Hello,

We fly practice targets for gunnery and radar crews on ranges without runways. We need an unarmed, recoverable, propeller-driven fixed-wing target drone. Crews hit some and wear out the rest, so we would take 120 a year, at up to €9,000 each without ground equipment.

It should hold 180 km/h in level flight for 30 minutes, and stand a pull of 8 g and a side gust of 10 m/s at 65 m/s. It carries up to 2 kg of training aids on our 108 mm round plate, which has four M4 screws on a 70 mm circle. Radar crews must get a clear echo. Telemetry is on 868 MHz.

Our catapult throws up to 28 kg off at 25 m/s, with peaks of 8 g. Each of its four forks grips a 12 mm neck in a groove 6 mm high. The front pair is 670 mm apart; the rear pair is 590 mm apart and 196 mm further aft. After the flight the drone comes down on rough grass, and should fly again the same day. If the link or the onboard control fails, the propeller must stop and the drone must still come down slowly.

Span and length must each stay under 2.5 m. Taken apart, it has to pass a van door 1.35 m wide, and two people with hex keys should have it ready to launch in 20 minutes. It stands outside in rain and strong sun.

I understand that you have wood, sheet-metal, machining and composites shops, and suppliers for castings, mouldings, forgings, printed parts, textiles, plating and electronics.

Regards

The designer's answer:

x runs aft from the nose, y out from the centre line, z up from the wing's chord plane.

**What the throw, the pull and the landing ask**

1. **Mass and loads.** I budget 22 kg at take-off, 19.8 kg of it dry. Piece weights point to about 25.7 kg with fuel and training aids, so the loads use that.
   - Launch: 25.7 kg × 8 g = 2.0 kN. Two of the four lugs may take it all, 1 kN each.
   - Pull: the same 2.0 kN as lift. Each outer wing has a quarter of the area, so 500 N.
   - Gust: 10 m/s at 65 m/s is 0.15 rad. On a fin of 0.12 m², with a lift slope of 2.8, that is 130 N.

**Getting 180 km/h for half an hour**

2. **Petrol, not batteries.** At 50 m/s, 1.57 m² of wing with a drag coefficient of 0.03 drags 72 N. That is 3.6 kW, or 5.2 kW at the shaft with a 70% propeller. Half an hour of it needs about 13 kg of cells at 200 Wh/kg; 2.2 kg of petrol lasts 36 minutes at 0.7 kg/kWh. A bought 101 cm³ two-stroke gives 7 N m at 8,000 rpm, 5.9 kW.

3. **Tailless delta, propeller behind.** A tailed aircraft adds a boom, a tailplane and a third flight servo. The delta steers with two elevons. Its area lets it fly from 18 m/s at a lift coefficient of 0.8, under the catapult's 25. A propeller in front would take the place of training aids and radar reflector. The cylinder stands on the centre line aft, so two fins stand at the wing roots.

**Coming down without a runway**

4. **Parachute, not a belly landing.** Sliding in at 18 m/s, 23.4 kg carries 3.8 kJ. Under a 4.5 m canopy it lands at 3.9 m/s with 178 J. An abort with full tank and training aids hangs about 25.7 kg on it, 0.7 kg too much for a 25 kg canopy. So it is rated for 28 kg, the most that the catapult throws; at 25.7 kg it sinks at 3.9 × √(25.7 / 23.4) = 4.1 m/s. Its 1.57 kg lie in a bag of 7.9 litres, 0.2 kg a litre, which is loose even for packing by hand. The opening shock is 4 kN, about 17 g. The strop's M6 pin sits in double shear between two 3 mm aluminium cheeks: 4,000 N / (2 × 3 × 6) = 111 MPa of bearing. The pin is at x 1,472, close behind the estimated balance point without canopy and lid, so the aircraft hangs slightly nose down.

5. **Two feet guard the propeller.** The blades reach 267 - 62 = 205 mm under the chord plane. The tail bumper's heel is at 245, which leaves 40 mm when level. Settled on the skid, 5° nose down, it is 40 + 313 × tan 5° = 67 mm. The skid is polyethylene, to slide.

6. **A release that needs no flight controller.** The lid's spring pushes with 34 N, and a 6 mm bolt holds it. Even if all of the lid's 120 N of suction hangs on the bolt, with friction of 0.3 at the catch and in both guides (2.3 times the load in sum), drawing it takes (120 + 34) × 2.3 × 0.3 + 8 = 114 N. The servo gives 1.8 N m / 13 mm = 138 N continuously. A release unit with its own cell and receiver works it; it also drops the engine's run signal. How a lost link triggers it isn't settled, and must be before the first flight.

**Wings that come off for the van**

7. **One square tube joins them.** It is 30 × 30 × 2 mm aluminium and 1,188 mm long, so it passes the door while bonded in the body. At its inner holes the moment is at most 500 N × (677 - 295) mm = 191 N m. On 1,460 mm³ that is 131 MPa, against 240 at yield. One M6 bolt holds each wing; its plug, and on the right the pitot hose, mate as it slides home.

8. **Elevons.** At 65 m/s and full throw the hinge needs about 2.8 N m (2,588 Pa × 0.598 m × 0.087² m² × 0.24). The servo gives 1.8 N m continuously and 3.5 at stall. Horn and wheel gear it down by at least 1.6, to 2.9 and 5.6. The continuous margin is under 4% on an estimated coefficient, so it isn't shown: the hinge moment must be measured, or a stronger servo fitted.

**Skins and bones at €9,000**

9. **Formed skins over a wooden frame.** Laid-up glass is stiffer, but each skin costs hours of handwork and holds its mould while it cures. The price decides for vacuum-formed ASA, which also stands sunlight. It is too soft to carry the loads, so plywood frames, spruce spars and longerons and an ash keel do.

**How the pieces are made**

- Skins: ASA, 2 mm on the body's top, 1.6 below, 1.5 on the wings. They part at the chord plane, so they lift off one-sided tools; openings are routed.
- Frames and ribs: laser-cut plywood, 4 to 12 mm, slotted together. The two cradles at the tank and the firewall are sealed against fuel.
- Fins: 0.3 mm aluminium faces on a foam core in a routed plywood frame, with an aluminium spar at the rear screw.
- Elevons: solid spruce strip, bevelled and drilled.
- Hood, intake duct, brackets and servo mounts: sintered PA12, since their shapes would each need a tool.
- Nose cap: injection-moulded ASA. It needs true faces inside and out at its spigot. At 120 a year its tool is a cost to watch.
- Engine plate, stand-offs, lugs: aluminium, laser-cut or turned.

**Bought in**

Engine, propeller, ignition, 3-litre tank, parachute, release unit, flight controller, radios, batteries, hinges and ball links. All four servos are the same type, so one spare serves.

**Leads and hoses**

- Two packs feed the controls through separate fuses and diodes; a third feeds only the ignition.
- The loom runs along the right wall. The fuel feed runs on the left, through the cradles and firewall.
- The telemetry aerial stands on top, between the hatches.
- Eight 6 mm holes drain rain and spilt petrol.

**Order of assembly and service**

1. Bond frames, longerons, keel, joiner and parachute anchor into a skeleton, and that into the lower shell.
2. Fit lugs, skid, bumper, latch, electronics and nose while all is open.
3. Close with the upper shell. Put tank and bay floor in through the parachute's opening.
4. Fit the engine on its plate, on four rubber cushions. Four screws release it aft.
5. Build the wings, slide them on and bolt them; screw on the fins.
6. Pack the parachute, latch the lid, fit the propeller, balance, and prove the stop circuit.

Each elevon servo comes down with its cover, under the wing.

**Against the brief**

| Target | Verdict |
|---|---|
| 180 km/h, 30 minutes | To be tested; sums give 5.2 of 5.9 kW, and 36 minutes |
| 8 g and gust at 65 m/s | To be tested; the joiner's sum holds, continuous elevon torque isn't shown |
| 2 kg on the 70 mm circle | The plate fits the nose ring, in place of the trim weights; strength and balance to be tested |
| Radar echo | To be tested; crossed aluminium vanes in the plastic nose open only forward; your radars' band and viewing directions are to be asked, and views from the side or astern need more reflectors |
| 868 MHz | Met by radio and aerial |
| Catapult, 28 kg, 25 m/s | Fork sizes met: 12 mm necks, 6 mm grooves, pairs 670 and 590 mm apart, 196 mm between them; about 25.7 kg, to be weighed; take-off and the lugs' hold at 8 g to be tested |
| Rough grass, same-day flight | Not yet met: a blade can break, and the nose can strike first; the rest to be tested |
| Safe after a failure | Not yet met: a lost link's trigger isn't settled; the rest to be tested: separate release unit, and a canopy rated for 28 kg against about 25.7 kg at full load |
| Under 2.5 m | Met: span 2,200, length 2,265 mm |
| 1.35 m door | Met: 1,188 mm |
| Ready in 20 minutes | To be tested |
| Rain and sun | To be tested |
| €9,000 | Not costed: quotes and hours must be added up; formed skins, laser-cut frames and one servo type serve it |

Weak spots, all open:

- My 22 kg budget is overrun by about 3.7 kg. That leaves 2.3 kg to the limit of catapult and canopy, which weighing must confirm.
- At 2 kN a foot, less the aircraft's weight, soft ground stops it in 178 J / 3.77 kN = 47 mm, or at full load in 216 J / 3.75 kN = 58 mm. A blade pointing down can then graze it. Bumper and skid must both reach deeper, since a longer bumper alone soon tips the nose onto the ground; how much, for this and the tail slap below, drop tests at full load must show. That loads firewall and keel harder.
- With a full tank or unspent training aids it hangs an estimated 7 to 18° nose down, and the tail slaps down. A blade can break, so the propeller is inspected after every landing. Past 6° the nose lands before the skid ((157 - 86) / (916 - 260) = tan 6.2°), and it isn't built for that: the strop needs a second leg, to a forward anchor, to hang the aircraft flatter.
- Rock exceeds the feet's rating, and loose sand or mud lets them dig in. Whether you land on such ground is still to be asked; if so, the soles must be wider and cushioned.

The model below still has the short feet and the strop's single leg. They hold up its release, since a cracked blade endangers those who start the engine after a landing.

design.py (build123d, millimetres) builds the pieces and their assembly, and ends with product, the parts list, where each made piece names the folder of its shop programs. Part 1 of 4:

FILE: design.py
"""Delta-wing aerial practice target with a pusher engine. x runs aft from the nose, y to the right wing, z up from the chord plane."""

import math
from bisect import bisect
from functools import cache
from itertools import accumulate

from build123d import *


HALF_SPAN, TRAIL_X, ROOT_Y, CAP_X = 1100, 2080, 364, 260
BODY_WALL, WING_WALL, CAP_WALL = {1: 2, -1: 1.6}, 1.5, 2.2  # the body's upper (1) and lower (-1) skin
BELLY = 112
BODY_ROWS = [  # x, half width, crown, keel, fullness
    (0, 0, 0, 0, 2), (15, 22, 23, 20, 2), (50, 39, 41, 37, 2), (125, 63, 64, 60, 2), (260, 91, 91, 86, 2.05), (420, 112, 114, 100, 2.15),
    (620, 134, 139, 109, 2.25), (880, 151, 161, BELLY, 2.3), (1100, 153, 171, BELLY, 2.3), (1350, 151, 176, BELLY, 2.3),
    (1590, 137, 170, BELLY, 2.45), (1700, 125, 158, 106, 2.8), (1850, 110, 139, 86, 4), (TRAIL_X, 100, 122, 56, 4.5)]
LEAD_ROWS = [  # y, x of the leading edge
    (0, 880), (100, 930), (140, 970), (180, 1032), (233, 1112), (300, 1191), (375, 1264), (460, 1327), (700, 1498), (980, 1699),
    (1040, 1746), (1075, 1785), (HALF_SPAN, 1832)]
THICKNESS, TIP_ROUND = 0.07, 35  # symmetric section
BLEND, FLARE, FLARE_X, FLARE_REACH = 120, 8, 1500, 35  # root fillet
BODY_STATIONS = [*range(CAP_X, 800, 60), 800, 840, *range(870, 1370, 25), *range(1370, TRAIL_X - 20, 35), TRAIL_X]
WING_STATIONS = [ROOT_Y - 14, ROOT_Y + 4, ROOT_Y + 22, *range(ROOT_Y + 46, 950, 60), 950, 990, 1020, 1042, 1058, 1070, 1080, 1088, 1095, HALF_SPAN + 1]
BOND, GLUE, PLAY, SEAM = 0.18, 0.1, 0.3, 1.2  # bond line between skins, glue line on frames, play in a laser-cut hole, gap round a hatch
RAIL_W, RAIL_Z, BEAD = 10, -2, 11  # behind the seams: a rail's width and middle, and how far an epoxy bead reaches aft of the leading edge

# Hatches and intake: half outlines in plan. A hatch has a front end, level sides at the stations given, and a rear end
HATCH_SILL, LID_SILL = 88, 96
SILL_T, SILL_LAP, SILL_Z = 1.2, 6, 80  # the strip under the hatch's edge
HATCH_ENDS = [(378, 0), (383, 33), (394, 55), (412, 71)], range(440, 721, 40), [(753, 121), (777, 113), (797, 96), (815, 66), (823, 30), (825, 0)]
LID_ENDS = [(929, 0), (935, 38), (958, 88), (988, 120), (1016, 131)], range(1050, 1401, 50), [(1436, 128), (1472, 115), (1505, 87), (1524, 45), (1529, 0)]
INTAKE_LINE = [(1566, 7), (1600, 12), (1640, 25), (1680, 44), (1715, 50)]
INTAKE_END, RAMP_END, DUCT_FLOOR, DUCT_WALL = 2000, 1800, 112, 2
HOOD_ROWS = [(1700, 60, 212), (1765, 60, 207), (1890, 59, 197), (2018, 57, 187)]  # x, half width, crown
HOOD_LIP, HOOD_WALL, HOOD_BASE = ((1706, 140), (1768, 210)), 1.6, 112
NOTCH_X, NOTCH_W = 2048, 84  # round the cylinder
AERIAL_X, AERIAL_TOP, AERIAL_D, AERIAL_HOLE, WHIP_D = 878, 286, 16, 17, 10
PITOT_Y, PITOT_TIP, PITOT_END, PITOT_D = 817, 1420, 1650, 8

# Fins and their brackets
FIN_Y, FIN_CANT, FIN_EDGE = 367, 10, 2
FIN_CORE_T, FIN_FACE_T, FIN_RIM = 6, 0.3, 12
CORE_HOLE, CORE_PITCH, CORE_ROW, CORE_KEPT = 40, 48, 76, 70  # lightening holes: the lowest row, and what stays whole round the spar's head
FIN_T = FIN_CORE_T + 2 * FIN_FACE_T
FIN_NOSE, FIN_SHOULDER, FIN_TIP, FIN_HEEL, FIN_FOOT = (1530, 26), (2010, 319), (2183, 320), (2180, 28), (2060, -4)
FIN_SCREWS, FIN_HOLE = [(1706, 37), (1892, 27)], 5.5
FIN_SILL = [(1500, 50), (1740, 50), (2060, 16), (2200, 48)]  # top of the frame's root strip
FIN_SPAR_FOOT, FIN_SPAR_HEAD, FIN_SPAR_TOP, FIN_SPAR_BAND = 66, 20, 86, 8
FIN_POST_T, FIN_POST_TOP, FIN_POST_NECK, FIN_POST_SCREWS, FIN_POST_THREAD = 10, 33, 16, (295, 338), 11
FIN_POST_X = FIN_SCREWS[1][0] - FIN_POST_T / 2
BRACKET_X0, BRACKET_X1, BRACKET_Y, BRACKET_H, BRACKET_SCREW = 1635, 1928, 324, 21, (1845, 338)
BRACKET_WALL, BRACKET_LUG, BRACKET_LUG_T, BRACKET_HOLE, BRACKET_PILOT = 2, 30, 12, 4, 2.5

# Elevons
HINGE_X, ELEVON_Y0, ELEVON_Y1, ELEVON_GAP, ELEVON_THROW = 1993, 400, 1000, 1, 20
ELEVON_SECTION = [(-7.5, 3), (-3, 7.7), (TRAIL_X - HINGE_X, 1.2)]  # upper half, about the hinge line
SHROUD_X, LINK_Y = HINGE_X - 6, (ELEVON_Y0 + ELEVON_Y1) / 2
FAIRING_X, FAIRING_W, FAIRING_TOP = 1885, 32, 24
HINGE_SPOTS, HINGE_NOTCH, HINGE_SHANK, HINGE_DEPTH = (-255, -85, 85, 255), (10, 4), 5, 30  # from mid-span; width and floor
HORN_PIN, HORN_SEAT, HORN_PEG, HORN_PEG_D = (5, 16.5), 5.5, 24, 6
ROD_SLOT_X, ROD_SLOT_L, ROD_SLOT_W = 1898, 98, 8

# Frames, keel and longerons
PLY, PLY_MID, PLY_SPAR, PLY_THICK = 4, 6, 9, 12
RING_X, FRONT_X, HATCH_X, LATCH_X, WALL_X, SPAR_X = 285, 392, 805, 945, 1004, 1590
CRADLE_X, CRADLE_REACH, FIREWALL_X = (1203, 1430), 280, FIN_POST_X + FIN_POST_T
LONGERON, LONGERON_Y, LONGERON_Z = 12, 82, -26
KEEL_X, KEEL_W, KEEL_H, KEEL_Z = 895, 24, 18, -BELLY + BODY_WALL[-1] + 0.45
KEEL_HOLE, KEEL_HOLES = 10, range(1010, 1511, 20)  # they lighten it between skid and tail bumper
FLOOR_Z, FLOOR_W, FLOOR_SLIDE, FLOOR_TAB, FLOOR_TAB_Y, WALL_TOP, GUSSET_Y, GUSSET_L = 25, 230, 5, 40, -36, 125, 88, 36
FLOOR_WINDOW, CLEAT = (84, 88), (28, 34)
FLOOR_SCREWS = [(CRADLE_X[1] - CLEAT[0] / 2, side * 95) for side in (-1, 1)]
LOOM_Y, LOOM_D, FEED_WAY = 108, 26, (-100, -48)
BRIDGE_W, AERIAL_Z = 50, 148
DRAIN_D, DRAIN_AFT, DRAIN_Y = 6, 5, 20  # rain and spilt petrol leave the bays under parachute, tank and engine at their low, front ends
DRAINS = [(x + DRAIN_AFT, side * DRAIN_Y) for x in (LATCH_X + PLY, *(x + PLY_MID for x in CRADLE_X), FIREWALL_X + PLY_SPAR) for side in (-1, 1)]

# Fittings in the flanks: x, z, and the right (1) or left (-1) side
STOP_AT, ARMING_AT, FILLER_AT, VENT_AT, NEEDLES_AT = (850, 40, 1), (895, 40, 1), (1100, 75, 1), (1100, -66, -1), (1983, 62, 1)
BUSH_D, BUSH_L, BUSH_FLANGE_D, BUSH_FLANGE, BUSH_BORE, NEEDLE_HOLE = 14, 3, 24, 2, 6.5, 22

# Wing structure
STUB_RIB_Y = ROOT_Y - 12
COVER_AT, COVER, COVER_T, COVER_RIM, COVER_OPENING = (1761, 679), (160, 84), 2, 7, (150, 64)
RIB_Y = {"root": ROOT_Y + BOND, "half": 473, "joiner": 580, "servo": COVER_AT[1] + COVER[1] / 2 + COVER_RIM + GLUE, "outer": 865, "tip": ELEVON_Y1 + 1}
JOINER, JOINER_WALL, JOINER_R, JOINER_HALF, JOINER_BOLT_Y, RIVET_NUT_D, RIVET_NUT_HEAD = 30, 2, 3, 594, 420, 9, 11
JOINER_X = SPAR_X + PLY_MID + JOINER / 2
MAIN_SPAR, MAIN_SPAR_T, LAP_DEPTH, BLOCK_L, BLOCK_H = ((1468, 373), (1805, 998)), 10, 5, 44, 40
REAR_SPAR_X = HINGE_X - 10 - PLY_SPAR
DOWEL_X, PLUG_X, PLUG = 1370, 1760, (24, 9)
DOWEL_D, DOWEL_L, DOWEL_BLOCK = 8, 40, 30
HOSE_X, COUPLING_D = {"root": 1400, "joiner": 1520, "servo": 1610}, 12
PITOT_RIB = (1606, 1640)
HALF_RIB_SLOTS = [(1710, 110, 26), (1840, 110, 14)]  # x, length, height

# Launch lugs: two under each wing root, so that the catapult's forks run clear of the skid, the propeller and each other
PAD_L, PAD_W, PAD_END, PAD_HOLE = 80, 34, JOINER / 2, 7
LUG_SPOTS, LUG_Z = [(CRADLE_X[1] - PAD_END, STUB_RIB_Y - PAD_W / 2), (JOINER_X, 295)], -JOINER / 2 - PLY_SPAR
LUG_D, LUG_H, LUG_NECK, LUG_GROOVE, LUG_FLANGE, LUG_BORE, LUG_HOLE = 24, 20, 12, 6, 3, 6.4, 25

# Servos: standard case, pocket 41 x 21, holes on 48 x 10
SERVO_POCKET, SERVO_HOLES, SERVO_OFFSET = (41, 21), (48, 10), 10
WHEEL_R, WHEEL_INNER_R, WHEEL_FACE, BALL_W = 13, 9, 17, 7
ELEVON_SERVO_X, ELEVON_SERVO_Y = 1733, LINK_Y - BALL_W / 2 - WHEEL_FACE
MOUNT_L, MOUNT_W, MOUNT_WEB, MOUNT_FOOT, MOUNT_TOP = 64, 29, 4, 3, 14
SLEEVE_D, SLEEVE_WALL, SLEEVE_L = 6, 1.4, 226

# Parachute lid, bridle and hatch screw
LID_OPEN, PRONG_Y, PRONG_W, TONGUE_T, TONGUE_REACH, LANYARD_EYE = 7, 25, 18, 7, 14, (1480, 153)
FORMERS = {"front": (995, 116, 142, 190), "middle": (1210, 128, 158, 160), "rear": (1416, 124, 160, 155)}  # under the lid: x, half span, crown and radius of the lower edge
RIM_X, RIM_HALF, RIM_Z, RIM_NOTCH_Z = 1520, 100, 112, 156
WEB_X, WEB_TOP, WEB_HORN, WEB_TENONS, WEB_TENON, DECK_TAB = CRADLE_X[1] + PLY_MID, 136, 155, (45, 105), 30, 60
WEB_Z = LONGERON_Z + LONGERON / 2 + PLY
BRIDLE_PIN, CHEEK_SCREWS = (1472, 156), [(1456, 112), (1456, 48), (1520, 100)]  # the pin lies just behind the balance point with canopy and lid gone, so the aircraft hangs a little nose down
CHEEK_T, CHEEK_EDGE, CHEEK_HOLE, CHEEK_CLEAR, THIMBLE_D, STROP_D = 3, 11, 6.2, 1.5, 20, 4
SPRING_AT, SPRING_D, SPRING_WIRE, SPRING_L = (981, -28), 22, 1.6, 105
POST_D, POST_H, POST_FLANGE, POST_CUP = 18.2, 95, 3, 3
SPRING_Z = FLOOR_Z + PLY + POST_FLANGE
LATCH_Y, LATCH_Z, LATCH_TURN, CRANK_PIN_D, CRANK_PIN_L = 32, 88, 80, 6, 7
BOLT_X, BOLT_Y, BOLT_Z, BOLT_D, BOLT_SPRING_L = 981, LATCH_Y + CRANK_PIN_D / 2, LATCH_Z + 8, 6, 30
BOLT_NOSE, BOLT_HUB, BOLT_FLANGE, BOLT_HUB_D, BOLT_FLANGE_D, COLLAR_BORE = 37, 21, 3, 10, 26, 6.1
GUIDE_T, GUIDE_FOOT, GUIDE_SCREW = 8, 7, 13
GUIDE_Y = (BOLT_Y - BOLT_HUB - GUIDE_T / 2, BOLT_Y + BOLT_FLANGE + BOLT_SPRING_L + GUIDE_T / 2)
GUIDE_SPOTS = [(y, BOLT_Z + s * GUIDE_SCREW) for y in GUIDE_Y for s in (-1, 1)]
HATCH_SCREW_X, HATCH_BOSS_D, HATCH_BOSS_FLANGE, HATCH_BOSS_L, HATCH_HOLE, HATCH_SINK = HATCH_X - 12, 14, 22, 4.5, 4.5, 9.2

# Engine and propeller
CRANK_Z, CYLINDER_X, PROP_X, PROP_R, PROP_ANGLE, PROP_HUB = 62, 2096, 2243, 267, 39, 26
FINS_W, FINS_Z0, FINS_Z1, HEAD_TOP = 116, 140, 242, 280
SILENCER_Y, SILENCER_Z, SILENCER_X0, SILENCER_X1, STACK_X, STACK_TOP = -98, 165, 1994, 2200, 2040, 254
SILENCER_WAIST, HEAD_BOLTS, HEAD_POCKET = -25, (56, 60), 17  # about the bore: the seam behind the silencer's front can, and the head's bolts
BORE, STROKE, CONROD = 54, 44, 90  # 101 cm3
PROP_PITCH, PROP_PCD = 457, 29  # 10 mm pilot and four M5
MOUNT_X, MOUNT_SQUARE, STANDOFF_L, STANDOFF_D, PLATE_T = 2030, 80, 90, 14, 6
PLATE_X = MOUNT_X - STANDOFF_L - PLATE_T
MOUNT_SPOTS = [(a * MOUNT_SQUARE / 2, CRANK_Z + b * MOUNT_SQUARE / 2) for a in (-1, 1) for b in (-1, 1)]
ISOLATOR_SPOTS = [(side * y, z) for side in (-1, 1) for y, z in ((62, -10), (70, 92))]
ISOLATOR_D, ISOLATOR_NECK, ISOLATOR_BORE, SNUBBER_L, ISOLATOR_WASHER_T = 24, 16, 10, 8, 2
FOOT_D, FOOT_T, FOOT_FILLET, FOOT_BORE, FOOT_LEAD = 28, 4, 1, 6.4, 0.3  # of the isolator's sleeve
ISOLATOR_L = PLATE_X - FIREWALL_X - PLY_SPAR - FOOT_T
ISOLATOR_FREE, SNUBBER_FREE = 28, 9  # before the screw draws them down
ISOLATOR_SLEEVE_L = FOOT_T + ISOLATOR_L + PLATE_T + SNUBBER_L
THROTTLE_X, THROTTLE_TURN, THROTTLE_SERVO_Z, THROTTLE_LINK_Y = 1992, 75, -10, 27.5
THROTTLE_SERVO_Y = THROTTLE_LINK_Y - BALL_W / 2 - WHEEL_FACE
BEARER_L, BEARER_H, BEARER_T, BEARER_PITCH, BEARER_THREAD = 76, 36, 8, 24, 12
BEARER_SCREWS = [(THROTTLE_SERVO_Y - BEARER_T / 2, THROTTLE_SERVO_Z + side * BEARER_PITCH / 2) for side in (-1, 1)]
IGNITION_Z, IGNITION_SCREW_Y = -50, 40
FIREWALL_WAYS = [(-52, 46), (-20, -20)]  # fuel, loom

# Skid and tail bumper: the aircraft lands and stands on these two, nose down, with the propeller's whole circle clear of the ground
PROP_CLEAR, GROUND_ANGLE = 40, 5  # from the blades' tips down to the bumper's heel; the slope from there to the skid
CHORD_Z = PROP_R - CRANK_Z + PROP_CLEAR
SKID_X, SKID_L, SKID_W, SKID_H, SKID_BEVEL, SKID_PITCH = LATCH_X + PLY / 2, 114, KEEL_W, 45, 30, 20
SKID_SCREWS = [SKID_X + k * SKID_PITCH for k in (-1, 0, 1)]
SKID_HOLE, SKID_SINK, SKID_PILOT, SKID_SUNK = 4.5, 9, 2.8, 0.5  # for countersunk wood screws of 4, whose heads lie under the face
BUMPER_T, BUMPER_EDGE, BUMPER_CORNER, BUMPER_BLEND, BUMPER_RELIEF = 18, 4, 5, 12, 3.2
BUMPER_SCREWS, BUMPER_PAD_Z, BUMPER_TOE, BUMPER_HEEL = [1542, 1562], -BELLY - 14, 1825, 1930
BUMPER_POST = [(BUMPER_HEEL + BUMPER_CORNER, -235), (1901, -214), (1905, -106), (1920, -68), (1823, -68), (1852, -106), (1872, -213)]  # up its rear edge, and down its front edge
BUMPER_STAY = [(1826, -224), (1566, -104), (1512, -104), (1534, BUMPER_PAD_Z), (1585, BUMPER_PAD_Z)]  # forward along its top, and round its pad
TANG_X, TANG_TIP, TANG_PLAY, TANG_TENONS = 1852, 10, 0.6, [(-90, -48), (12, 34)]  # each tenon: from z, to z
TANG_SLOT, TANG_SLIDE, TANG_RISE = (1839, 1911), PLY_SPAR + TANG_PLAY, 2  # the tang comes up through the slot, then slides aft and up into the firewall
KEEL_SCREWS = SKID_SCREWS + BUMPER_SCREWS

# Tank, nose and equipment tray
TANK_L, TANK_W, TANK_H, TANK_R, TANK_NECK_D, STRAP_X = 220, 148, 102, 22, 40, (1270, 1360)
TANK_X, TANK_Z0 = (CRADLE_X[0] + PLY_MID + CRADLE_X[1] - TANK_L) / 2, KEEL_Z + KEEL_H
TANK_Z, TANK_Z1 = TANK_Z0 + TANK_H / 2, TANK_Z0 + TANK_H
CAP_SCREWS = [(a * 50, b * 49) for a in (-1, 1) for b in (-1, 1)]
TRIM_D, TRIM_T, TRIM_PCD, REFLECTOR_T, VANE_L = 108, 10, 70, 1.5, 95
TRAY_X0, TRAY_X1, TRAY_Z = 400, 801, LONGERON_Z + LONGERON / 2 + PLY
TRAY_SCREWS, TRAY_PILOT = [(x, y) for x in (440, 780) for y in (-LONGERON_Y, LONGERON_Y)], 2
PACK, PACK_X, PACK_PITCH, STRAP_W, STRAP_T = (105, 34, 22), 465, 38, 20, 1.5
BOARD, BOARD_AT, BOARD_HOLES, BOARD_T, BOARD_R, SPACER_H = (84, 66), (600, -30), (76, 58), 1.6, 3, 8
PILOT_AT, PILOT_PLATE, PILOT_HOLES, PILOT_T, DAMPER_H = (700, -30), 66, 56, 2, 8
BOARD_PLUGS = {"pack A": (-33, 16), "pack B": (-33, 0), "ignition pack": (-33, -16), "controller": (8, 26), "left": (31, 19), "right": (31, 10.5),
               "throttle": (31, 2), "release": (33, -6), "ignition": (33, -17), "ignition switch": (-14, -25), "control switch": (-2, -4)}
RECEIVER_AT, RELEASE_AT, RADIO_AT, GNSS_AT, AIRSPEED_AT = (590, 35), (647, 45), (768, -35), (700, 35), (768, 30)


# Lofting

def curve(rows, at):
    """The values at one station, on curves that pass through the rows and never overshoot them."""
    k = min(max(bisect([r[0] for r in rows], at) - 1, 0), len(rows) - 2)
    step = rows[k + 1][0] - rows[k][0]
    t, out = (at - rows[k][0]) / step, []
    for i in range(1, len(rows[0])):
        before, rate, after = ((rows[j + 1][i] - rows[j][i]) / (rows[j + 1][0] - rows[j][0]) for j in (max(k - 1, 0), k, min(k + 1, len(rows) - 2)))
        p, q = (2 * rate * r / (rate + r) if rate * r > 0 else 0 for r in (before, after))
        out.append((1 + 2 * t) * (1 - t) ** 2 * rows[k][i] + t * t * (3 - 2 * t) * rows[k + 1][i] + t * (1 - t) * step * ((1 - t) * p - t * q))
    return out


@cache
def lead_x(y):
    return curve(LEAD_ROWS, abs(y))[0]


def naca(f):
    """Half thickness of the symmetric four-digit section, as a share of the chord."""
    return 5 * THICKNESS * (0.2969 * math.sqrt(max(f, 0)) - 0.126 * f - 0.3516 * f**2 + 0.2843 * f**3 - 0.1036 * f**4)


def wing_z(x, y):
    """Height of the wing's outer face."""
    aft, chord = max(x - lead_x(y), 0), TRAIL_X - lead_x(y)
    return chord * naca(aft / chord) + (WING_WALL - 0.3) * math.sqrt(1 - math.exp(-aft / 4))


def wing_room(x, y):
    """Height of the inside of the outer wing's skin."""
    lead, tip = lead_x(y) + 2, (max(abs(y) - HALF_SPAN + TIP_ROUND, 0) / TIP_ROUND) ** 2.5
    return (TRAIL_X - lead) * naca((x - lead) / (TRAIL_X - lead)) * (1 - 0.9 * tip) - 0.3 - 0.5 * tip


def hull_sizes(x):
    return curve([(math.sqrt(r[0]), *r[1:]) for r in BODY_ROWS], math.sqrt(x))


@cache
def body_line(x, side, count=37):
    """A quarter of the body's outer section as (y, z), from the crown (side 1) or keel (side -1) over the root fillet to the edge."""
    half, top, bottom, full = hull_sizes(x)
    high, full = (top, full) if side > 0 else (bottom, 2 + (full - 2) ** 2 / 4)
    hull = lambda a: (abs(math.sin(a) / half) ** full + abs(math.cos(a) / high) ** full) ** (-1 / full)
    polar = [(a, hull(a)) for a in (math.pi / 2 * k / 800 for k in range(801))]
    if x > LEAD_ROWS[0][1] + 5:
        low, edge = 0, HALF_SPAN
        for _ in range(40):
            low, edge = ((low + edge) / 2, edge) if lead_x((low + edge) / 2) < x else (low, (low + edge) / 2)
        end = min(edge, ROOT_Y + 50 * math.tanh(max(edge - ROOT_Y, 0) / 50))
        flare = FLARE * math.sin(max(x - FLARE_X, 0) / (TRAIL_X - FLARE_X) * math.pi / 2) ** 2
        polar = []
        for y in (end * math.sin(math.pi / 2 * k / 800) ** 2 for k in range(801)):
            z = wing_z(x, y) + flare * (1 - math.tanh((y - half) / FLARE_REACH))
            a, r = math.atan2(y, z), math.hypot(y, z)
            polar.append((a, max(r, hull(a)) + math.sin(a) ** 2 * max(BLEND - abs(r - hull(a)), 0) ** 3 / (6 * BLEND**2)))
    line = [(r * math.sin(a), r * math.cos(a)) for a, r in polar]
    run = [0, *accumulate(math.dist(a, b) * (0.65 - 0.35 * math.tanh((a[0] - 200) / 50)) for a, b in zip(line, line[1:]))]
    spots = [run[-1] * (0.06 * k / (count - 1) + 0.94 * math.sin(math.pi / 2 * k / (count - 1))) for k in range(count)]
    found = [(min(bisect(run, s), len(line) - 1), s) for s in spots]
    return [tuple(a + (b - a) * (s - run[i - 1]) / (run[i] - run[i - 1]) for a, b in zip(line[i - 1], line[i])) for i, s in found]


def normals(line):
    """The unit normal to the right of a line, at each of its points."""
    pairs = [(line[max(k - 1, 0)], line[min(k + 1, len(line) - 1)]) for k in range(len(line))]
    return [((b[1] - a[1]) / math.dist(a, b), (a[0] - b[0]) / math.dist(a, b)) for a, b in pairs]


def walled(line, beside, step, wall):
    """A section moved to its right by a wall's thickness; beside is the same section one step further along the loft."""
    depths = [wall * math.hypot(1, ((q[0] - p[0]) * u + (q[1] - p[1]) * v) / step) for p, q, (u, v) in zip(line, beside, normals(line))]
    return [(p[0] + u * d, p[1] + v * d) for p, d, (u, v) in zip(line, depths, normals(line))]


def whole(line):
    """A half line that starts on the centre plane, with its mirror image before it."""
    return [*((-y, z) for y, z in line[:0:-1]), *line]


def body_arch(x, side, depth=0):
    """Half of the body's section from left to right, at a depth under its outer face; both ends run on a little."""
    line = walled(whole(body_line(x, side)), whole(body_line(x + 0.5, side)), 0.5, depth)
    a, b = body_line(x, side)[-2:]
    y, z = (p + 1.2 * (v - u) / math.dist(a, b) for p, u, v in zip(line[-1], a, b))
    return [(-y, z), *line, (y, z)]


def across(line, z):
    """The y at which a quarter section, which runs from the crown or keel to the edge, is z from the chord plane."""
    return curve([(v, u) for u, v in line[::-1]], abs(z))[0]


def flank(x, z, side):
    """The body's outer face at a station and a height, on the right (1) or left (-1); its z points outward."""
    half = lambda u, v: across(body_line(u, 1 if z > 0 else -1), v)
    return Plane((x, side * half(x, z), z), z_dir=(half(x - 2, z) - half(x + 2, z), side * 4, half(x, z - 2) - half(x, z + 2)))


def wing_arch(y, depth=0, count=31):
    """The outer wing's upper section as (x, z), at a height over the inside of its skin; it runs on past the trailing edge."""
    line = lambda at: [(x, wing_room(x, at)) for x in (TRAIL_X + 4 - (TRAIL_X + 2 - lead_x(at)) * math.cos(math.pi / 2 * k / (count - 1)) for k in range(count))]
    return walled(line(y), line(y - 0.1), 0.1, -depth)


def spline(points):
    return Edge.make_spline([Vector(p) for p in points], parameters=list(range(len(points))))


def band(outer, inner):
    """A closed wire of two curves that run the same way."""
    return Wire([spline(outer), Edge.make_line(outer[-1], inner[-1]), spline(inner[::-1]), Edge.make_line(inner[0], outer[0])])


def footed(points, floor):
    """A closed wire of a curve and a floor under it."""
    a, b = points[0], points[-1]
    return Wire([spline(points), *Wire.make_polygon([b, (*b[:2], floor), (*a[:2], floor), a], close=False).edges()])


def block(low, high):
    return Solid.make_box(*(b - a for a, b in zip(low, high)), Plane(low))


def rod(start, end, d):
    way = Vector(end) - Vector(start)
    return Solid.make_cylinder(d / 2, way.length, Plane(start, z_dir=way))


def body_loft(side, outer, inner):
    return Solid.make_loft([band(*([(x, y, side * z) for y, z in body_arch(x, side, depth)] for depth in (outer, inner))) for x in BODY_STATIONS])


@cache
def body_skin(side):
    """The upper (1) or lower (-1) skin of fuselage and inner wing."""
    low, high = sorted((side * BOND / 2, side * 400))
    return body_loft(side, 0, BODY_WALL[side]) & block((0, -ROOT_Y, low), (2 * TRAIL_X, ROOT_Y, high))


def wing_solid(depth, floor):
    return Solid.make_loft([footed([(x, y, z) for x, z in wing_arch(y, depth)], floor) for y in WING_STATIONS])


@cache
def wing_skin():
    """The upper skin of the right outer wing, with the elevon's bay."""
    bay = block((SHROUD_X, ELEVON_Y0, -50), (2 * TRAIL_X, ELEVON_Y1, 50))
    return (wing_solid(WING_WALL, -8) & block((0, ROOT_Y + BOND, BOND / 2), (TRAIL_X, HALF_SPAN, 100))) - wing_solid(0, -12) - bay


def fitted(solid, way):
    """What is left of a solid over (way 1) or under (-1) the body's upper skin, with a glue line."""
    return (solid - body_skin(1).translate((0, 0, way * GLUE))).solids().sort_by(Axis.Z)[-1 if way > 0 else 0]


def frame_face(x, thick, reach=STUB_RIB_Y, under=0):
    """The inside of the body where a frame stands, as a face in (y, z)."""
    arches = []
    for side in (1, -1):
        front, rear = (body_arch(at, side, BODY_WALL[side] + under + GLUE)[2:-2] for at in (x, x + thick))
        shifts = [max((q[0] - p[0]) * u + (q[1] - p[1]) * v, 0) for p, q, (u, v) in zip(front, rear, normals(front))]
        arches.append([(p[0] + u * s, side * (p[1] + v * s)) for p, s, (u, v) in zip(front, shifts, normals(front))])
    return Face(band(*arches)) & Face(Wire.make_polygon([(-reach, -400), (reach, -400), (reach, 400), (-reach, 400)]))


def web_face(start, end, height, count=25, depth=None):
    """A rib or spar from start to end. It reaches height(station) above the chord plane, and as far or depth(station) below it."""
    stations = [start + (end - start) * t * (0.15 + 0.85 * t) for t in (k / (count - 1) for k in range(count))]
    return Face(band([(s, height(s) - GLUE) for s in stations], [(s, GLUE - (depth or height)(s)) for s in stations]))


def rib_face(name, thick, end):
    y = RIB_Y[name] + thick
    return web_face(lead_x(y) + BEAD + 2, end, lambda x: wing_room(x, y))


def hatch_line(ends, sill):
    """Half of a hatch's opening: its sides follow the skin at the sill's height."""
    def side(x):
        (y0, z0), (y1, z1) = next(pair for pair in zip(body_line(x, 1), body_line(x, 1)[1:]) if pair[1][1] < sill)
        return x, y0 + (y1 - y0) * (sill - z0) / (z1 - z0) + SEAM / 4

    return [*ends[0], *map(side, ends[1]), *ends[2]]


def hatch_ring(line, gap):
    """The points round a hatch's outline in plan, drawn in by a gap."""
    ring = [*line, *((x, -y) for x, y in line[-2:0:-1])]
    ways = normals([ring[-1], *ring, ring[0]])[1:-1]
    return [Vector(x + u * gap, y + v * gap) for (x, y), (u, v) in zip(ring, ways)]


def hatch_face(line, gap=0):
    return Face(Wire([Edge.make_spline(hatch_ring(line, gap), periodic=True)]))


def intake_face(end, wall=0):
    """The intake's outline in plan, back to end."""
    side = [(x - wall * (k == 0), y + wall) for k, (x, y) in enumerate(INTAKE_LINE)]
    flanks = [Edge.make_spline([Vector(x, s * y) for x, y in side], [Vector(1, s * 0.1), Vector(1, 0)]) for s in (1, -1)]
    (x0, y0), (x1, y1) = side[0], side[-1]
    return Face(Wire([*flanks, Edge.make_line((x0, y0), (x0, -y0)), *Wire.make_polygon([(x1, y1), (end, y1), (end, -y1), (x1, -y1)], close=False).edges()]))


def cap_ring(x, depth=0):
    """The nose's closed section."""
    upper, lower = (body_arch(x, side, depth)[1:-1:3] for side in (1, -1))
    return Wire([Edge.make_spline([Vector(x, y, z) for y, z in [*upper, *((y, -z) for y, z in lower[-2:0:-1])]], periodic=True)])


def dome(x, half, base, top, full=2):
    """A closed section across x that stands on a base line."""
    turns = [math.pi * k / 16 for k in range(17)]
    points = [(x, half * math.copysign(abs(math.cos(t)) ** (2 / full), math.cos(t)), base + (top - base) * abs(math.sin(t)) ** (2 / full)) for t in turns]
    return Wire([Edge.make_spline([Vector(p) for p in points]), Edge.make_line(points[-1], points[0])])


def grid(at, sides):
    return [(at[0] + a * sides[0] / 2, at[1] + b * sides[1] / 2) for a in (-1, 1) for b in (-1, 1)]


def polar(radius, degrees):
    return radius * math.cos(math.radians(degrees)), radius * math.sin(math.radians(degrees))


def fin_plane(side):
    """The middle plane of the right (1) or left (-1) fin; its z points to the left."""
    return Plane((0, side * FIN_Y, 0), x_dir=(1, 0, 0), z_dir=(0, -math.cos(math.radians(FIN_CANT)), -side * math.sin(math.radians(FIN_CANT))))


def cover_face(grow):
    return RectangleRounded(COVER[0] + 2 * grow, COVER[1] + 2 * grow, 6 + grow, mode=Mode.PRIVATE).face()


def cover_plane(side):
    """Where the servo's cover meets its frame; its z points up in the right wing and down in the left."""
    a, b, c, d = (Vector(x, side * y, -wing_room(x, y)) for x, y in grid(COVER_AT, [s + 2 * COVER_RIM for s in COVER]))
    twist = abs((a + d - b - c).Z) / 4
    return Plane((a + b + c + d) / 4 + (0, 0, twist), x_dir=c + d - a - b, z_dir=(c + d - a - b).cross(b + d - a - c))


HATCH_LINE, LID_LINE = hatch_line(HATCH_ENDS, HATCH_SILL), hatch_line(LID_ENDS, LID_SILL)
LID_AXIS = (LID_LINE[-1][0] - SEAM, hull_sizes(LID_LINE[-1][0])[1] - BODY_WALL[1])  # the lid's rear edge
HATCH_SEAT = Plane((HATCH_SCREW_X, 0, hull_sizes(HATCH_SCREW_X)[1]), z_dir=(hull_sizes(HATCH_SCREW_X - 0.5)[1] - hull_sizes(HATCH_SCREW_X + 0.5)[1], 0, 1))
COVER_SCREWS = [(k * (COVER[0] / 2 - 10), side * (COVER[1] / 2 - 5)) for k in (-1, 0, 1) for side in (-1, 1)]
SPAR_LENGTH = math.dist(*MAIN_SPAR)
SPAR_WAY = tuple((b - a) / SPAR_LENGTH for a, b in zip(*MAIN_SPAR))
LAPPED_RIBS = ("joiner", "servo", "outer")


def spar_station(name):
    """How far along the main spar it crosses a rib."""
    return (RIB_Y[name] + PLY / 2 - MAIN_SPAR[0][1]) / SPAR_WAY[1]


def spar_room(station):
    """Height of the inside of the skin over the main spar."""
    (x, y), (u, v) = MAIN_SPAR[0], SPAR_WAY
    return min(wing_room(x + station * u + out * v, y + station * v - out * u) for out in (-MAIN_SPAR_T / 2, MAIN_SPAR_T / 2))


def spar_back(y):
    """The x of the main spar's rear face."""
    return MAIN_SPAR[0][0] + ((y - MAIN_SPAR[0][1]) * SPAR_WAY[0] + MAIN_SPAR_T / 2) / SPAR_WAY[1]


def lap_width(own, other):
    """The slot that a rib or the spar needs where the other crosses it."""
    return (other + own * SPAR_WAY[0]) / SPAR_WAY[1] + PLAY


# Skins

def shell_openings():
    """What is routed out of the upper shell, in plan."""
    with BuildSketch() as sketch:
        add(intake_face(INTAKE_END))
        fillet(sketch.vertices().group_by(Axis.X)[0] + sketch.vertices().group_by(Axis.X)[-1], 5.5)
        add([hatch_face(HATCH_LINE), hatch_face(LID_LINE)])
        with Locations((NOTCH_X + 30, 0)):
            RectangleRounded(60, NOTCH_W, 20)
        with Locations([(FIN_SCREWS[0][0], side * (STUB_RIB_Y - BRACKET_LUG_T / 2)) for side in (-1, 1)]):
            SlotOverall(BRACKET_LUG + 1, BRACKET_LUG_T + 1)
        with Locations([(FIN_SCREWS[1][0], side * STUB_RIB_Y) for side in (-1, 1)]):
            SlotOverall(2 * FIN_POST_NECK + FIN_POST_T + 3, FIN_POST_T + 1, 90)
    return sketch.sketch


def flank_holes(side):
    """Place and size of what is drilled in the flanks of the upper (1) or lower (-1) shell"""
    holes = [*((place, BUSH_D + 2 * GLUE) for place in (STOP_AT, ARMING_AT, FILLER_AT, VENT_AT)), (NEEDLES_AT, NEEDLE_HOLE)]
    return [(flank(*place), d) for place, d in holes if place[1] * side > 0]


def make_upper_shell():
    with BuildPart() as part:
        add(body_skin(1))
        with BuildSketch():
            add(shell_openings())
            with Locations((AERIAL_X, 0)):
                Circle(AERIAL_HOLE / 2)
            with Locations([(BRACKET_SCREW[0], side * BRACKET_SCREW[1]) for side in (-1, 1)]):
                Circle(BRACKET_HOLE / 2)
        extrude(amount=300, mode=Mode.SUBTRACT)
        add([rod(seat.origin + seat.z_dir * 2, seat.origin - seat.z_dir * 6, d) for seat, d in flank_holes(1)], mode=Mode.SUBTRACT)
    return part.part


def tang_slot():
    """Where the tail bumper passes through the lower shell, in plan"""
    with BuildSketch() as sketch, Locations((TANG_SLOT[0], 0)):
        RectangleRounded(TANG_SLOT[1] - TANG_SLOT[0], BUMPER_T + TANG_PLAY, 2, align=(Align.MIN, Align.CENTER))
    return sketch.face()


def make_lower_shell():
    """Its inside has the fuel-proof paint too."""
    with BuildPart() as part:
        add(body_skin(-1))
        with BuildSketch():
            add(tang_slot())
            with Locations([(x, 0) for x in KEEL_SCREWS]):
                Circle(SKID_HOLE / 2)
            with Locations([(x, side * y) for x, y in LUG_SPOTS for side in (-1, 1)]):
                Circle(LUG_HOLE / 2)
            with Locations(DRAINS):
                Circle(DRAIN_D / 2)
        extrude(amount=-300, mode=Mode.SUBTRACT)
        add([rod(seat.origin + seat.z_dir * 2, seat.origin - seat.z_dir * 6, d) for seat, d in flank_holes(-1)], mode=Mode.SUBTRACT)
    return part.part


def make_panel_bush():
    """A flat seat for a switch or a fuel fitting, which keeps the nut's load and the petrol off the skin. Its flange bears on z = 0"""
    bore = BUSH_BORE / 2
    return turned((bore, -BUSH_L), (BUSH_D / 2 - 0.5, -BUSH_L), (BUSH_D / 2, 0.5 - BUSH_L), (BUSH_D / 2, 0), (BUSH_FLANGE_D / 2, 0), (BUSH_FLANGE_D / 2, 1),
                  (BUSH_FLANGE_D / 2 - 2, BUSH_FLANGE), (bore, BUSH_FLANGE))


def hatch(line, sill):
    with BuildPart() as part:
        add(body_skin(1))
        extrude(hatch_face(line, SEAM).translate((0, 0, sill)), amount=100, dir=(0, 0, 1), mode=Mode.INTERSECT)
    return part.part


def make_hatch():
    with BuildPart() as part:
        add(hatch(HATCH_LINE, HATCH_SILL))
        with Locations(HATCH_SEAT):
            Hole(HATCH_BOSS_D / 2 + GLUE)
    return part.part


def make_parachute_lid():
    return hatch(LID_LINE, LID_SILL)


def skin_openings(side, upper):
    """What is routed out of an outer wing's skin, in plan, as for a right wing."""
    if upper:
        openings = {"slot for the pushrod": Pos(ROD_SLOT_X + ROD_SLOT_L / 2, LINK_Y) * SlotOverall(ROD_SLOT_L, ROD_SLOT_W)}
    else:
        openings = {"opening for the servo's cover": Pos(*COVER_AT) * cover_face(0.5), "hole for the wing's bolt": Pos(JOINER_X, JOINER_BOLT_Y) * Circle(6)}
    if side > 0:
        openings["slot for the pitot tube"] = Pos(lead_x(PITOT_Y) - 3, PITOT_Y) * SlotOverall(34, PITOT_D + 0.2)
    return {what: shape.face() for what, shape in openings.items()}


def outer_skin(side, upper):
    openings = list(skin_openings(side, upper).values())
    with BuildPart() as part:
        add(wing_skin())
        extrude(openings, amount=50, dir=(0, 0, 1), mode=Mode.SUBTRACT)
        if side < 0:
            mirror(about=Plane.XZ, mode=Mode.REPLACE)
        if not upper:
            mirror(about=Plane.XY, mode=Mode.REPLACE)
    return part.part


def make_right_upper_skin():
    return outer_skin(1, True)


def make_right_lower_skin():
    return outer_skin(1, False)


def make_left_upper_skin():
    return outer_skin(-1, True)


def make_left_lower_skin():
    return outer_skin(-1, False)


CAP_END, SPIGOT_OUT, SPIGOT_IN, SPIGOT_DRAFT = CAP_X - 0.2, BODY_WALL[1] + 0.3, BODY_WALL[1] + 2.3, 0.3


def spigot_ring(x, depth):
    return cap_ring(CAP_X, depth).translate((x - CAP_X, 0, 0))


def make_nose_cap():
    stations = [0.2, 1, 3, 7, 14, 25, 42, 65, 95, 130, 170, 210]
    with BuildPart() as part:
        add(Solid.make_loft([cap_ring(x) for x in (*stations, CAP_END)]))
        add(Solid.make_loft([spigot_ring(CAP_END, SPIGOT_OUT), spigot_ring(RING_X, SPIGOT_OUT + SPIGOT_DRAFT)]))
        inside = [cap_ring(x, CAP_WALL) for x in (*stations[2:], CAP_X - 20)]
        add(Solid.make_loft(inside), mode=Mode.SUBTRACT)
        add(Solid.make_loft([inside[-1], spigot_ring(CAP_END - 1, SPIGOT_IN), spigot_ring(RING_X + 1, SPIGOT_IN - SPIGOT_DRAFT)], ruled=True), mode=Mode.SUBTRACT)
    return part.part


def make_cap_ring():
    """It is bonded into the cap's spigot, and carries the nuts"""
    with BuildPart() as part:
        with BuildSketch():
            add(Plane.YZ.to_local_coords(Face(spigot_ring(0, SPIGOT_IN - SPIGOT_DRAFT + 0.15))))
            Circle(TRIM_D / 2 + 3, mode=Mode.SUBTRACT)
            with Locations(CAP_SCREWS):
                Circle(2.5, mode=Mode.SUBTRACT)
        extrude(amount=PLY_MID, dir=(0, 0, 1))
    return part.part


def make_hood():
    with BuildPart() as part:
        add(Solid.make_loft([dome(x, half, HOOD_BASE, top, 4) for x, half, top in HOOD_ROWS]))
        add(Solid.make_loft([dome(x + (k - 1.5), half - HOOD_WALL, HOOD_BASE - 1, top - HOOD_WALL, 4) for k, (x, half, top) in enumerate(HOOD_ROWS)]), mode=Mode.SUBTRACT)
        (x0, z0), (x1, z1) = HOOD_LIP
        split(bisect_by=Plane((x0, 0, z0), z_dir=(z1 - z0, 0, x0 - x1)))
        add(fitted(part.part, 1), mode=Mode.REPLACE)
    return part.part


def make_intake_duct():
    """The ramp under the intake, back to the firewall."""
    x0, z0 = INTAKE_LINE[0][0], hull_sizes(INTAKE_LINE[0][0])[1] - 6

    def trough(wall, end):
        with BuildPart() as solid:
            with BuildSketch(Plane.XZ):
                Polygon((x0 - 10, z0 - wall), (x0, z0 - wall), (RAMP_END, DUCT_FLOOR - wall), (end, DUCT_FLOOR - wall), (end, 190), (x0 - 10, 190), align=None)
            extrude(amount=80, both=True)
            extrude(intake_face(end + 5, wall), amount=200, dir=(0, 0, 1), mode=Mode.INTERSECT)
        return solid.part

    with BuildPart() as part:
        add(fitted(trough(DUCT_WALL, FIREWALL_X), -1))
        add(trough(0, FIREWALL_X + 5), mode=Mode.SUBTRACT)
    return part.part


# Hatch fittings

HATCH_TONGUE_W = 40


def sill_face():
    """The sill in plan; it is open where the hatch's tongue passes."""
    with BuildSketch() as sketch:
        for gap, mode in ((-SILL_LAP, Mode.ADD), (SILL_LAP, Mode.SUBTRACT)):
            ring = hatch_ring(HATCH_LINE, gap)
            add(Face(Wire([Edge.make_three_point_arc(*(ring[k - j] for j in (1, 0, -1))) for k in range(0, len(ring), 2)])), mode=mode)
        with Locations(HATCH_LINE[0]):
            Rectangle(60, HATCH_TONGUE_W + 4, mode=Mode.SUBTRACT)
    return sketch.face()


def make_hatch_sill():
    """It is bonded under the opening's edge: the hatch lies on it, and it shuts the gap against rain."""
    with BuildPart() as part:
        add(body_loft(1, BODY_WALL[1] + GLUE, BODY_WALL[1] + GLUE + SILL_T))
        extrude(sill_face().translate((0, 0, SILL_Z)), amount=100, dir=(0, 0, 1), mode=Mode.INTERSECT)
    return part.part


def make_hatch_boss():
    """It is bonded through the hatch, and seats the screw's head flush; both are painted over."""
    under = -BODY_WALL[1] - 0.4
    with BuildPart() as part:
        add(turned((0, -HATCH_BOSS_L), (HATCH_BOSS_FLANGE / 2, -HATCH_BOSS_L), (HATCH_BOSS_FLANGE / 2, under), (HATCH_BOSS_D / 2, under), (HATCH_BOSS_D / 2, 0), (0, 0)))
        CounterSinkHole(HATCH_HOLE / 2, HATCH_SINK / 2, counter_sink_angle=90)  # ISO 10642 M4
    return part.part


def make_hatch_tongue():
    front, rear = HATCH_LINE[0][0] - 14, HATCH_LINE[0][0] + 45
    with BuildPart() as part:
        with BuildSketch(Plane.XZ):
            Polygon((front, hull_sizes(front)[1] - 6), (rear, hull_sizes(rear)[1] - 7), (rear, 130), (front, 130), align=None)
        extrude(amount=HATCH_TONGUE_W / 2, both=True)
        add(fitted(part.part, -1), mode=Mode.REPLACE)
    return part.part


def make_hatch_lug():
    """It is bonded to the frame, and carries the insert for the hatch's screw."""
    with BuildPart() as part:
        with BuildSketch(Plane.XZ), Locations((HATCH_X, HATCH_SEAT.origin.Z)):
            Polygon((0, 0), (-20, 0), (-20, -20), (0, -30), align=None)
        extrude(amount=15, both=True)
        split(bisect_by=HATCH_SEAT.offset(-HATCH_BOSS_L), keep=Keep.BOTTOM)
        with Locations(HATCH_SEAT):
            Hole(2.5, HATCH_BOSS_L + 10)
    return part.part


def make_lid_catch():
    """Its ramp pushes the bolt back as the lid shuts; the lid's spring seats beside it."""
    seat = SPRING_Z + SPRING_L
    with BuildPart() as part:
        with BuildSketch(Plane.YZ.offset(BOLT_X)):
            Polygon((-5, BOLT_Z - 24), (-4, BOLT_Z - 24), (5, BOLT_Z - 7), (5, BOLT_Z + 16), (9, 152), (26, 157), (26, 180), (-26, 180), (-26, 157), (-9, 152), (-5, BOLT_Z + 16), align=None)
        extrude(amount=8, both=True)
        add([rod((*SPRING_AT, seat), (*SPRING_AT, 180), SPRING_D + 2), Solid.make_cone(POST_D / 2 - 0.3, 7, 11, Plane((*SPRING_AT, seat), z_dir=(0, 0, -1)))])
        add(fitted(part.part, -1), mode=Mode.REPLACE)
        add(rod((BOLT_X, -6, BOLT_Z), (BOLT_X, 6, BOLT_Z), BOLT_D + 0.5), mode=Mode.SUBTRACT)
    return part.part

def make_lid_tongue():
    """Its two prongs hook under the shell, and slip out as the airstream throws the lid back. Its lug takes the parachute's lanyard."""
    (x, z), tip = LANYARD_EYE, LID_LINE[-1][0] + TONGUE_REACH
    with BuildPart() as part:
        with BuildSketch(Plane.XZ):
            Polygon(*((at, hull_sizes(at)[1] - BODY_WALL[1] - TONGUE_T - 2) for at in (x - 10, tip)), (tip, 180), (x - 10, 180), align=None)
        extrude(amount=PRONG_Y + PRONG_W / 2, both=True)
        add(block((x + 10, PRONG_W / 2 - PRONG_Y, 0), (tip, PRONG_Y - PRONG_W / 2, 200)), mode=Mode.SUBTRACT)
        with Locations((x, 0, BRIDLE_PIN[1] + CHEEK_EDGE + CHEEK_CLEAR)):
            Box(2 * CHEEK_EDGE, 2 * PRONG_Y - PRONG_W, TONGUE_T, align=(Align.CENTER, Align.CENTER, Align.MAX), mode=Mode.SUBTRACT)  # the bridle's cheeks pass
        with BuildSketch(Plane.XZ.offset(-PRONG_Y)), Locations(LANYARD_EYE):
            Circle(8)
            Rectangle(16, 15, align=(Align.CENTER, Align.MIN))
            Circle(2.5, mode=Mode.SUBTRACT)
        extrude(amount=4, both=True)
        add(fitted(part.part, -1), mode=Mode.REPLACE)
    return part.part


def lid_former(name):
    """An arch that is bonded under the lid, and holds its edges down against the airstream's suction."""
    x, half, crown, radius = FORMERS[name]
    with BuildPart() as part:
        with BuildSketch():
            add(frame_face(x, PLY))
            Rectangle(2 * half, 200, align=(Align.CENTER, Align.MIN), mode=Mode.INTERSECT)
            with Locations((0, crown - radius)):
                Circle(radius, mode=Mode.SUBTRACT)
        extrude(amount=PLY)
    return part.part


def make_front_former():
    return lid_former("front")


def make_middle_former():
    return lid_former("middle")


def make_rear_former():
    return lid_former("rear")


def make_spring_post():
    """It guides the lid's spring for nearly all of its fitted length. The closed end coil is potted in its cup with epoxy, so the spring stays when the lid leaves."""
    r, cup, rim = POST_D / 2, SPRING_D / 2 + PLAY, POST_FLANGE + POST_CUP
    return turned((0, 0), (r + 5, 0), (r + 5, rim), (cup, rim), (cup, POST_FLANGE), (r, POST_FLANGE), (r, POST_H - 5), (r - 1.5, POST_H), (0, POST_H))


def make_bolt_collar():
    """The servo's crank pin pushes on its flange, at z = 0; its hub stops the shut bolt."""
    with BuildPart() as part:
        Cylinder(BOLT_FLANGE_D / 2, BOLT_FLANGE, align=(Align.CENTER, Align.CENTER, Align.MIN))
        Cylinder(BOLT_HUB_D / 2, BOLT_HUB, align=(Align.CENTER, Align.CENTER, Align.MAX))
        chamfer(part.edges().sort_by(Axis.Z)[0], 0.3)
        Hole(COLLAR_BORE / 2)
    return part.part


def make_bolt_guide():
    """About the bolt; its foot lies toward -x."""
    back = BOLT_X - LATCH_X - PLY
    with BuildPart() as part:
        with BuildSketch() as sketch:
            with Locations((-back, 0)):
                Rectangle(GUIDE_FOOT, 2 * GUIDE_SCREW + 10, align=(Align.MIN, Align.CENTER))
                Rectangle(back, 14, align=(Align.MIN, Align.CENTER))
            Circle(7)
            fillet(sketch.vertices().sort_by_distance((GUIDE_FOOT - back, 0))[:2], 2)
            Circle(BOLT_D / 2 + 0.15, mode=Mode.SUBTRACT)
        extrude(amount=GUIDE_T / 2, both=True)
        with Locations(Plane.YZ.offset(GUIDE_FOOT - back)), Locations((-GUIDE_SCREW, 0), (GUIDE_SCREW, 0)):
            Hole(1.7)
    return part.part


BOLT_SPRING_D, BOLT_SPRING_WIRE = 9, 0.7


def make_bolt_spring():
    return tube(BOLT_SPRING_D, BOLT_SPRING_D - 2 * BOLT_SPRING_WIRE, 0, BOLT_SPRING_L)


# Frames

def longeron_holes():
    with BuildSketch() as sketch:
        with Locations([(s * LONGERON_Y, LONGERON_Z) for s in (-1, 1)]):
            Rectangle(LONGERON + PLAY, LONGERON + PLAY)
    return sketch.sketch


def loom_holes():
    with BuildSketch() as sketch:
        with Locations([(s * LOOM_Y, 0) for s in (-1, 1)]):
            Circle(LOOM_D / 2)
    return sketch.sketch


def keel_notch():
    with BuildSketch() as sketch:
        with Locations((0, KEEL_Z)):
            Rectangle(KEEL_W + PLAY, 2 * KEEL_H + PLAY)
    return sketch.sketch


def rail_edge(x):
    """Half the body's inside width where both shells lap on the seam's rail."""
    arches = [(body_arch(x, side, BODY_WALL[side] + GLUE), RAIL_Z + side * PLY_THICK / 2) for side in (1, -1)]
    return min(across(arch[len(arch) // 2:-1], z) for arch, z in arches)


def rail_lap(x):
    return round(rail_edge(x) - RAIL_W / 2)


def hatch_notches(x, reach):
    """What the seam's rails and the hatch's sill take from a frame."""
    with BuildSketch() as sketch:
        with Locations((0, 60)):
            Rectangle(2 * reach, 200, align=(Align.CENTER, Align.MIN))
        add(frame_face(x, PLY, under=GLUE + SILL_T), mode=Mode.SUBTRACT)
        with Locations([(s * (rail_lap(x) + RAIL_W), RAIL_Z) for s in (-1, 1)]):
            Rectangle(2 * RAIL_W, PLY_THICK + PLAY)
    return sketch.sketch


def web_mortises():
    with BuildSketch() as sketch:
        with Locations([(0, z) for z in WEB_TENONS]):
            Rectangle(PLY_THICK + 2 * GLUE, WEB_TENON + 2 * GLUE)
    return sketch.sketch


def servo_cutout():
    """About the output shaft, with the case toward -x."""
    with BuildSketch() as sketch:
        with Locations((-SERVO_OFFSET, 0)):
            Rectangle(*SERVO_POCKET)
            with GridLocations(*SERVO_HOLES, 2, 2):
                Circle(1.6)
    return sketch.sketch


def make_nose_ring():
    with BuildPart() as part:
        with BuildSketch():
            add(frame_face(RING_X, PLY_MID))
            with Locations(CAP_SCREWS):
                Circle(2.25, mode=Mode.SUBTRACT)
            with PolarLocations(TRIM_PCD / 2, 4, 45):
                Circle(2.25, mode=Mode.SUBTRACT)
            Circle(22, mode=Mode.SUBTRACT)
        extrude(amount=PLY_MID)
    return part.part


def make_front_frame():
    with BuildPart() as part:
        with BuildSketch():
            add(frame_face(FRONT_X, PLY))
            with Locations((0, 4)):
                RectangleRounded(132, 140, 30, mode=Mode.SUBTRACT)
            with Locations((0, 114)):
                Rectangle(HATCH_TONGUE_W + 4, 40, mode=Mode.SUBTRACT)  # the hatch's tongue passes
            add([longeron_holes(), hatch_notches(FRONT_X, 70)], mode=Mode.SUBTRACT)
        extrude(amount=PLY)
    return part.part


def make_hatch_frame():
    with BuildPart() as part:
        with BuildSketch():
            add(frame_face(HATCH_X, PLY))
            with Locations((0, 20)):
                RectangleRounded(136, 165, 30, mode=Mode.SUBTRACT)
            with Locations([(s * 98, 52) for s in (-1, 1)]):
                Circle(20, mode=Mode.SUBTRACT)
            add([longeron_holes(), loom_holes(), hatch_notches(HATCH_X, 100)], mode=Mode.SUBTRACT)
        extrude(amount=PLY)
    return part.part


def make_latch_frame():
    """The bar under its window takes the skid's load from the keel."""
    with BuildPart() as part:
        with BuildSketch():
            add(frame_face(LATCH_X, PLY))
            with Locations((0, -19)):
                RectangleRounded(136, 56, 25, mode=Mode.SUBTRACT)
            with Locations((FLOOR_TAB_Y, FLOOR_Z + PLY / 2)):
                Rectangle(FLOOR_TAB + 0.4, PLY + 0.4, mode=Mode.SUBTRACT)
            with Locations((-58, 82)):
                Circle(36, mode=Mode.SUBTRACT)
            with Locations((92, 52)):
                Circle(22, mode=Mode.SUBTRACT)
            with Locations(GUIDE_SPOTS):
                Circle(1.6, mode=Mode.SUBTRACT)
            with Locations(Location((LATCH_Y, LATCH_Z), 90)):
                add(servo_cutout(), mode=Mode.SUBTRACT)
            add([longeron_holes(), loom_holes(), keel_notch()], mode=Mode.SUBTRACT)
        extrude(amount=PLY)
    return part.part


def make_front_cradle():
    """The tank's front wall bears on it, and its neck drops into the slot."""
    with BuildPart() as part:
        with BuildSketch():
            add(frame_face(CRADLE_X[0], PLY_MID, CRADLE_REACH))
            with Locations((0, FLOOR_Z)):
                Rectangle(FLOOR_W + 6, 200, align=(Align.CENTER, Align.MIN), mode=Mode.SUBTRACT)
            with Locations((0, FLOOR_Z + 35)):
                Rectangle(2 * CRADLE_REACH, 200, align=(Align.CENTER, Align.MIN), mode=Mode.SUBTRACT)
            with Locations((0, TANK_Z + 50)):
                SlotCenterToCenter(100, TANK_NECK_D + 2, 90, mode=Mode.SUBTRACT)
            with Locations([(s * 195, 0) for s in (-1, 1)]):
                SlotOverall(115, 24, mode=Mode.SUBTRACT)
            with Locations(FEED_WAY):
                Circle(7, mode=Mode.SUBTRACT)
            add([longeron_holes(), loom_holes(), keel_notch()], mode=Mode.SUBTRACT)
        extrude(amount=PLY_MID)
    return part.part


def make_rear_cradle():
    """A full bulkhead: the tank and the parachute bear on it at launch, and it holds the front of the bridle's web."""
    with BuildPart() as part:
        with BuildSketch():
            add(frame_face(CRADLE_X[1], PLY_MID))
            with Locations([(s * 64, 78) for s in (-1, 1)]):
                RectangleRounded(80, 100, 34, mode=Mode.SUBTRACT)
            with Locations([(s * 38, -46) for s in (-1, 1)]):
                RectangleRounded(50, 72, 22, mode=Mode.SUBTRACT)
            with Locations((PRONG_Y / 2, BRIDLE_PIN[1] + 10)):
                RectangleRounded(PRONG_Y + 20, 44, 10, mode=Mode.SUBTRACT)  # the parachute's strop and lanyard pass
            with Locations([(s * 225, 0) for s in (-1, 1)]):
                SlotOverall(165, 30, mode=Mode.SUBTRACT)
            with Locations(FEED_WAY):
                Circle(7, mode=Mode.SUBTRACT)
            add([longeron_holes(), loom_holes(), keel_notch(), web_mortises()], mode=Mode.SUBTRACT)
        extrude(amount=PLY_MID)
    return part.part


def make_spar_frame():
    with BuildPart() as part:
        with BuildSketch():
            add(frame_face(SPAR_X, PLY_MID))
            with Locations([(s * 58, 72) for s in (-1, 1)]):
                RectangleRounded(76, 108, 30, mode=Mode.SUBTRACT)
            with Locations((0, -58)):
                RectangleRounded(132, 62, 24, mode=Mode.SUBTRACT)
            with Locations((0, 174)):
                Rectangle(32, 40, mode=Mode.SUBTRACT)  # the intake's ramp passes
            add([longeron_holes(), web_mortises()], mode=Mode.SUBTRACT)
        extrude(amount=PLY_MID)
    return part.part


def make_firewall():
    """Its arms reach the stub ribs, and carry the fins' posts. The tail bumper is tenoned into its middle."""
    with BuildPart() as part:
        with BuildSketch():
            add(frame_face(FIREWALL_X, PLY_SPAR))
            with Locations((0, DUCT_FLOOR + 25)):
                Rectangle(2 * INTAKE_LINE[-1][1], 50, mode=Mode.SUBTRACT)
            with Locations(ISOLATOR_SPOTS):
                Circle(3.5, mode=Mode.SUBTRACT)
            with Locations(FIREWALL_WAYS):
                Circle(7, mode=Mode.SUBTRACT)
            with Locations([(s * IGNITION_SCREW_Y, IGNITION_Z) for s in (-1, 1)]):
                Circle(1, mode=Mode.SUBTRACT)
            with Locations([(s * y, 0) for s in (-1, 1) for y in FIN_POST_SCREWS]):
                Circle(2.6, mode=Mode.SUBTRACT)
            for low, high in TANG_TENONS:
                with Locations((0, high + GLUE)):
                    Rectangle(BUMPER_T + TANG_PLAY, high - low + TANG_RISE + TANG_PLAY, align=(Align.CENTER, Align.MAX), mode=Mode.SUBTRACT)
            add(longeron_holes(), mode=Mode.SUBTRACT)
        extrude(amount=PLY_SPAR)
    return part.part


def make_seam_rail():
    """The right one. Both shells lap on its edge, which lines them up, and its notches space the frames."""
    edge = [(x, rail_edge(x)) for x in BODY_STATIONS if x < WALL_X]
    with BuildPart() as part:
        with BuildSketch():
            add(Face(band(edge, [(x, y - RAIL_W) for x, y in edge])))
            with Locations((RING_X + PLY_MID, 0)):
                Rectangle(LATCH_X - RING_X - PLY_MID, 400, align=(Align.MIN, Align.MIN), mode=Mode.INTERSECT)
            with Locations([(x + PLY / 2, rail_lap(x)) for x in (FRONT_X, HATCH_X)]):
                Rectangle(PLY + PLAY, RAIL_W, align=(Align.CENTER, Align.MAX), mode=Mode.SUBTRACT)
        extrude(amount=PLY_THICK, dir=(0, 0, 1))
    return part.part


def make_bay_wall():
    """It keeps the parachute off the latch."""
    with BuildPart() as part:
        with BuildSketch():
            Polygon((-FLOOR_W / 2, FLOOR_Z + PLY), (FLOOR_W / 2, FLOOR_Z + PLY), (100, WALL_TOP), (-100, WALL_TOP), align=None)
            with Locations([(s * 42, 76) for s in (-1, 1)]):
                Circle(30, mode=Mode.SUBTRACT)
        extrude(amount=PLY)
    return part.part


def make_bay_rim():
    """An arch under the bay's rear edge. It stands on the bridle's web, and bears the lid, and the strop while the canopy trails."""
    with BuildPart() as part:
        with BuildSketch():
            add(frame_face(RIM_X, PLY_THICK, RIM_HALF))
            with Locations((0, RIM_Z)):
                Rectangle(4 * RIM_HALF, 300, align=(Align.CENTER, Align.MAX), mode=Mode.SUBTRACT)
                Ellipse(RIM_HALF - 25, 20, mode=Mode.SUBTRACT)
            with Locations((0, WEB_TOP)):
                Rectangle(PLY_THICK + PLAY, 20, align=(Align.CENTER, Align.MAX), mode=Mode.SUBTRACT)
            with Locations([(s * PRONG_Y, RIM_NOTCH_Z) for s in (-1, 1)]):
                Rectangle(PRONG_W + 0.6, 40, align=(Align.CENTER, Align.MIN), mode=Mode.SUBTRACT)
        extrude(amount=PLY_THICK)
    return part.part


WEB_MIDDLE = (WEB_X + SPAR_X) / 2
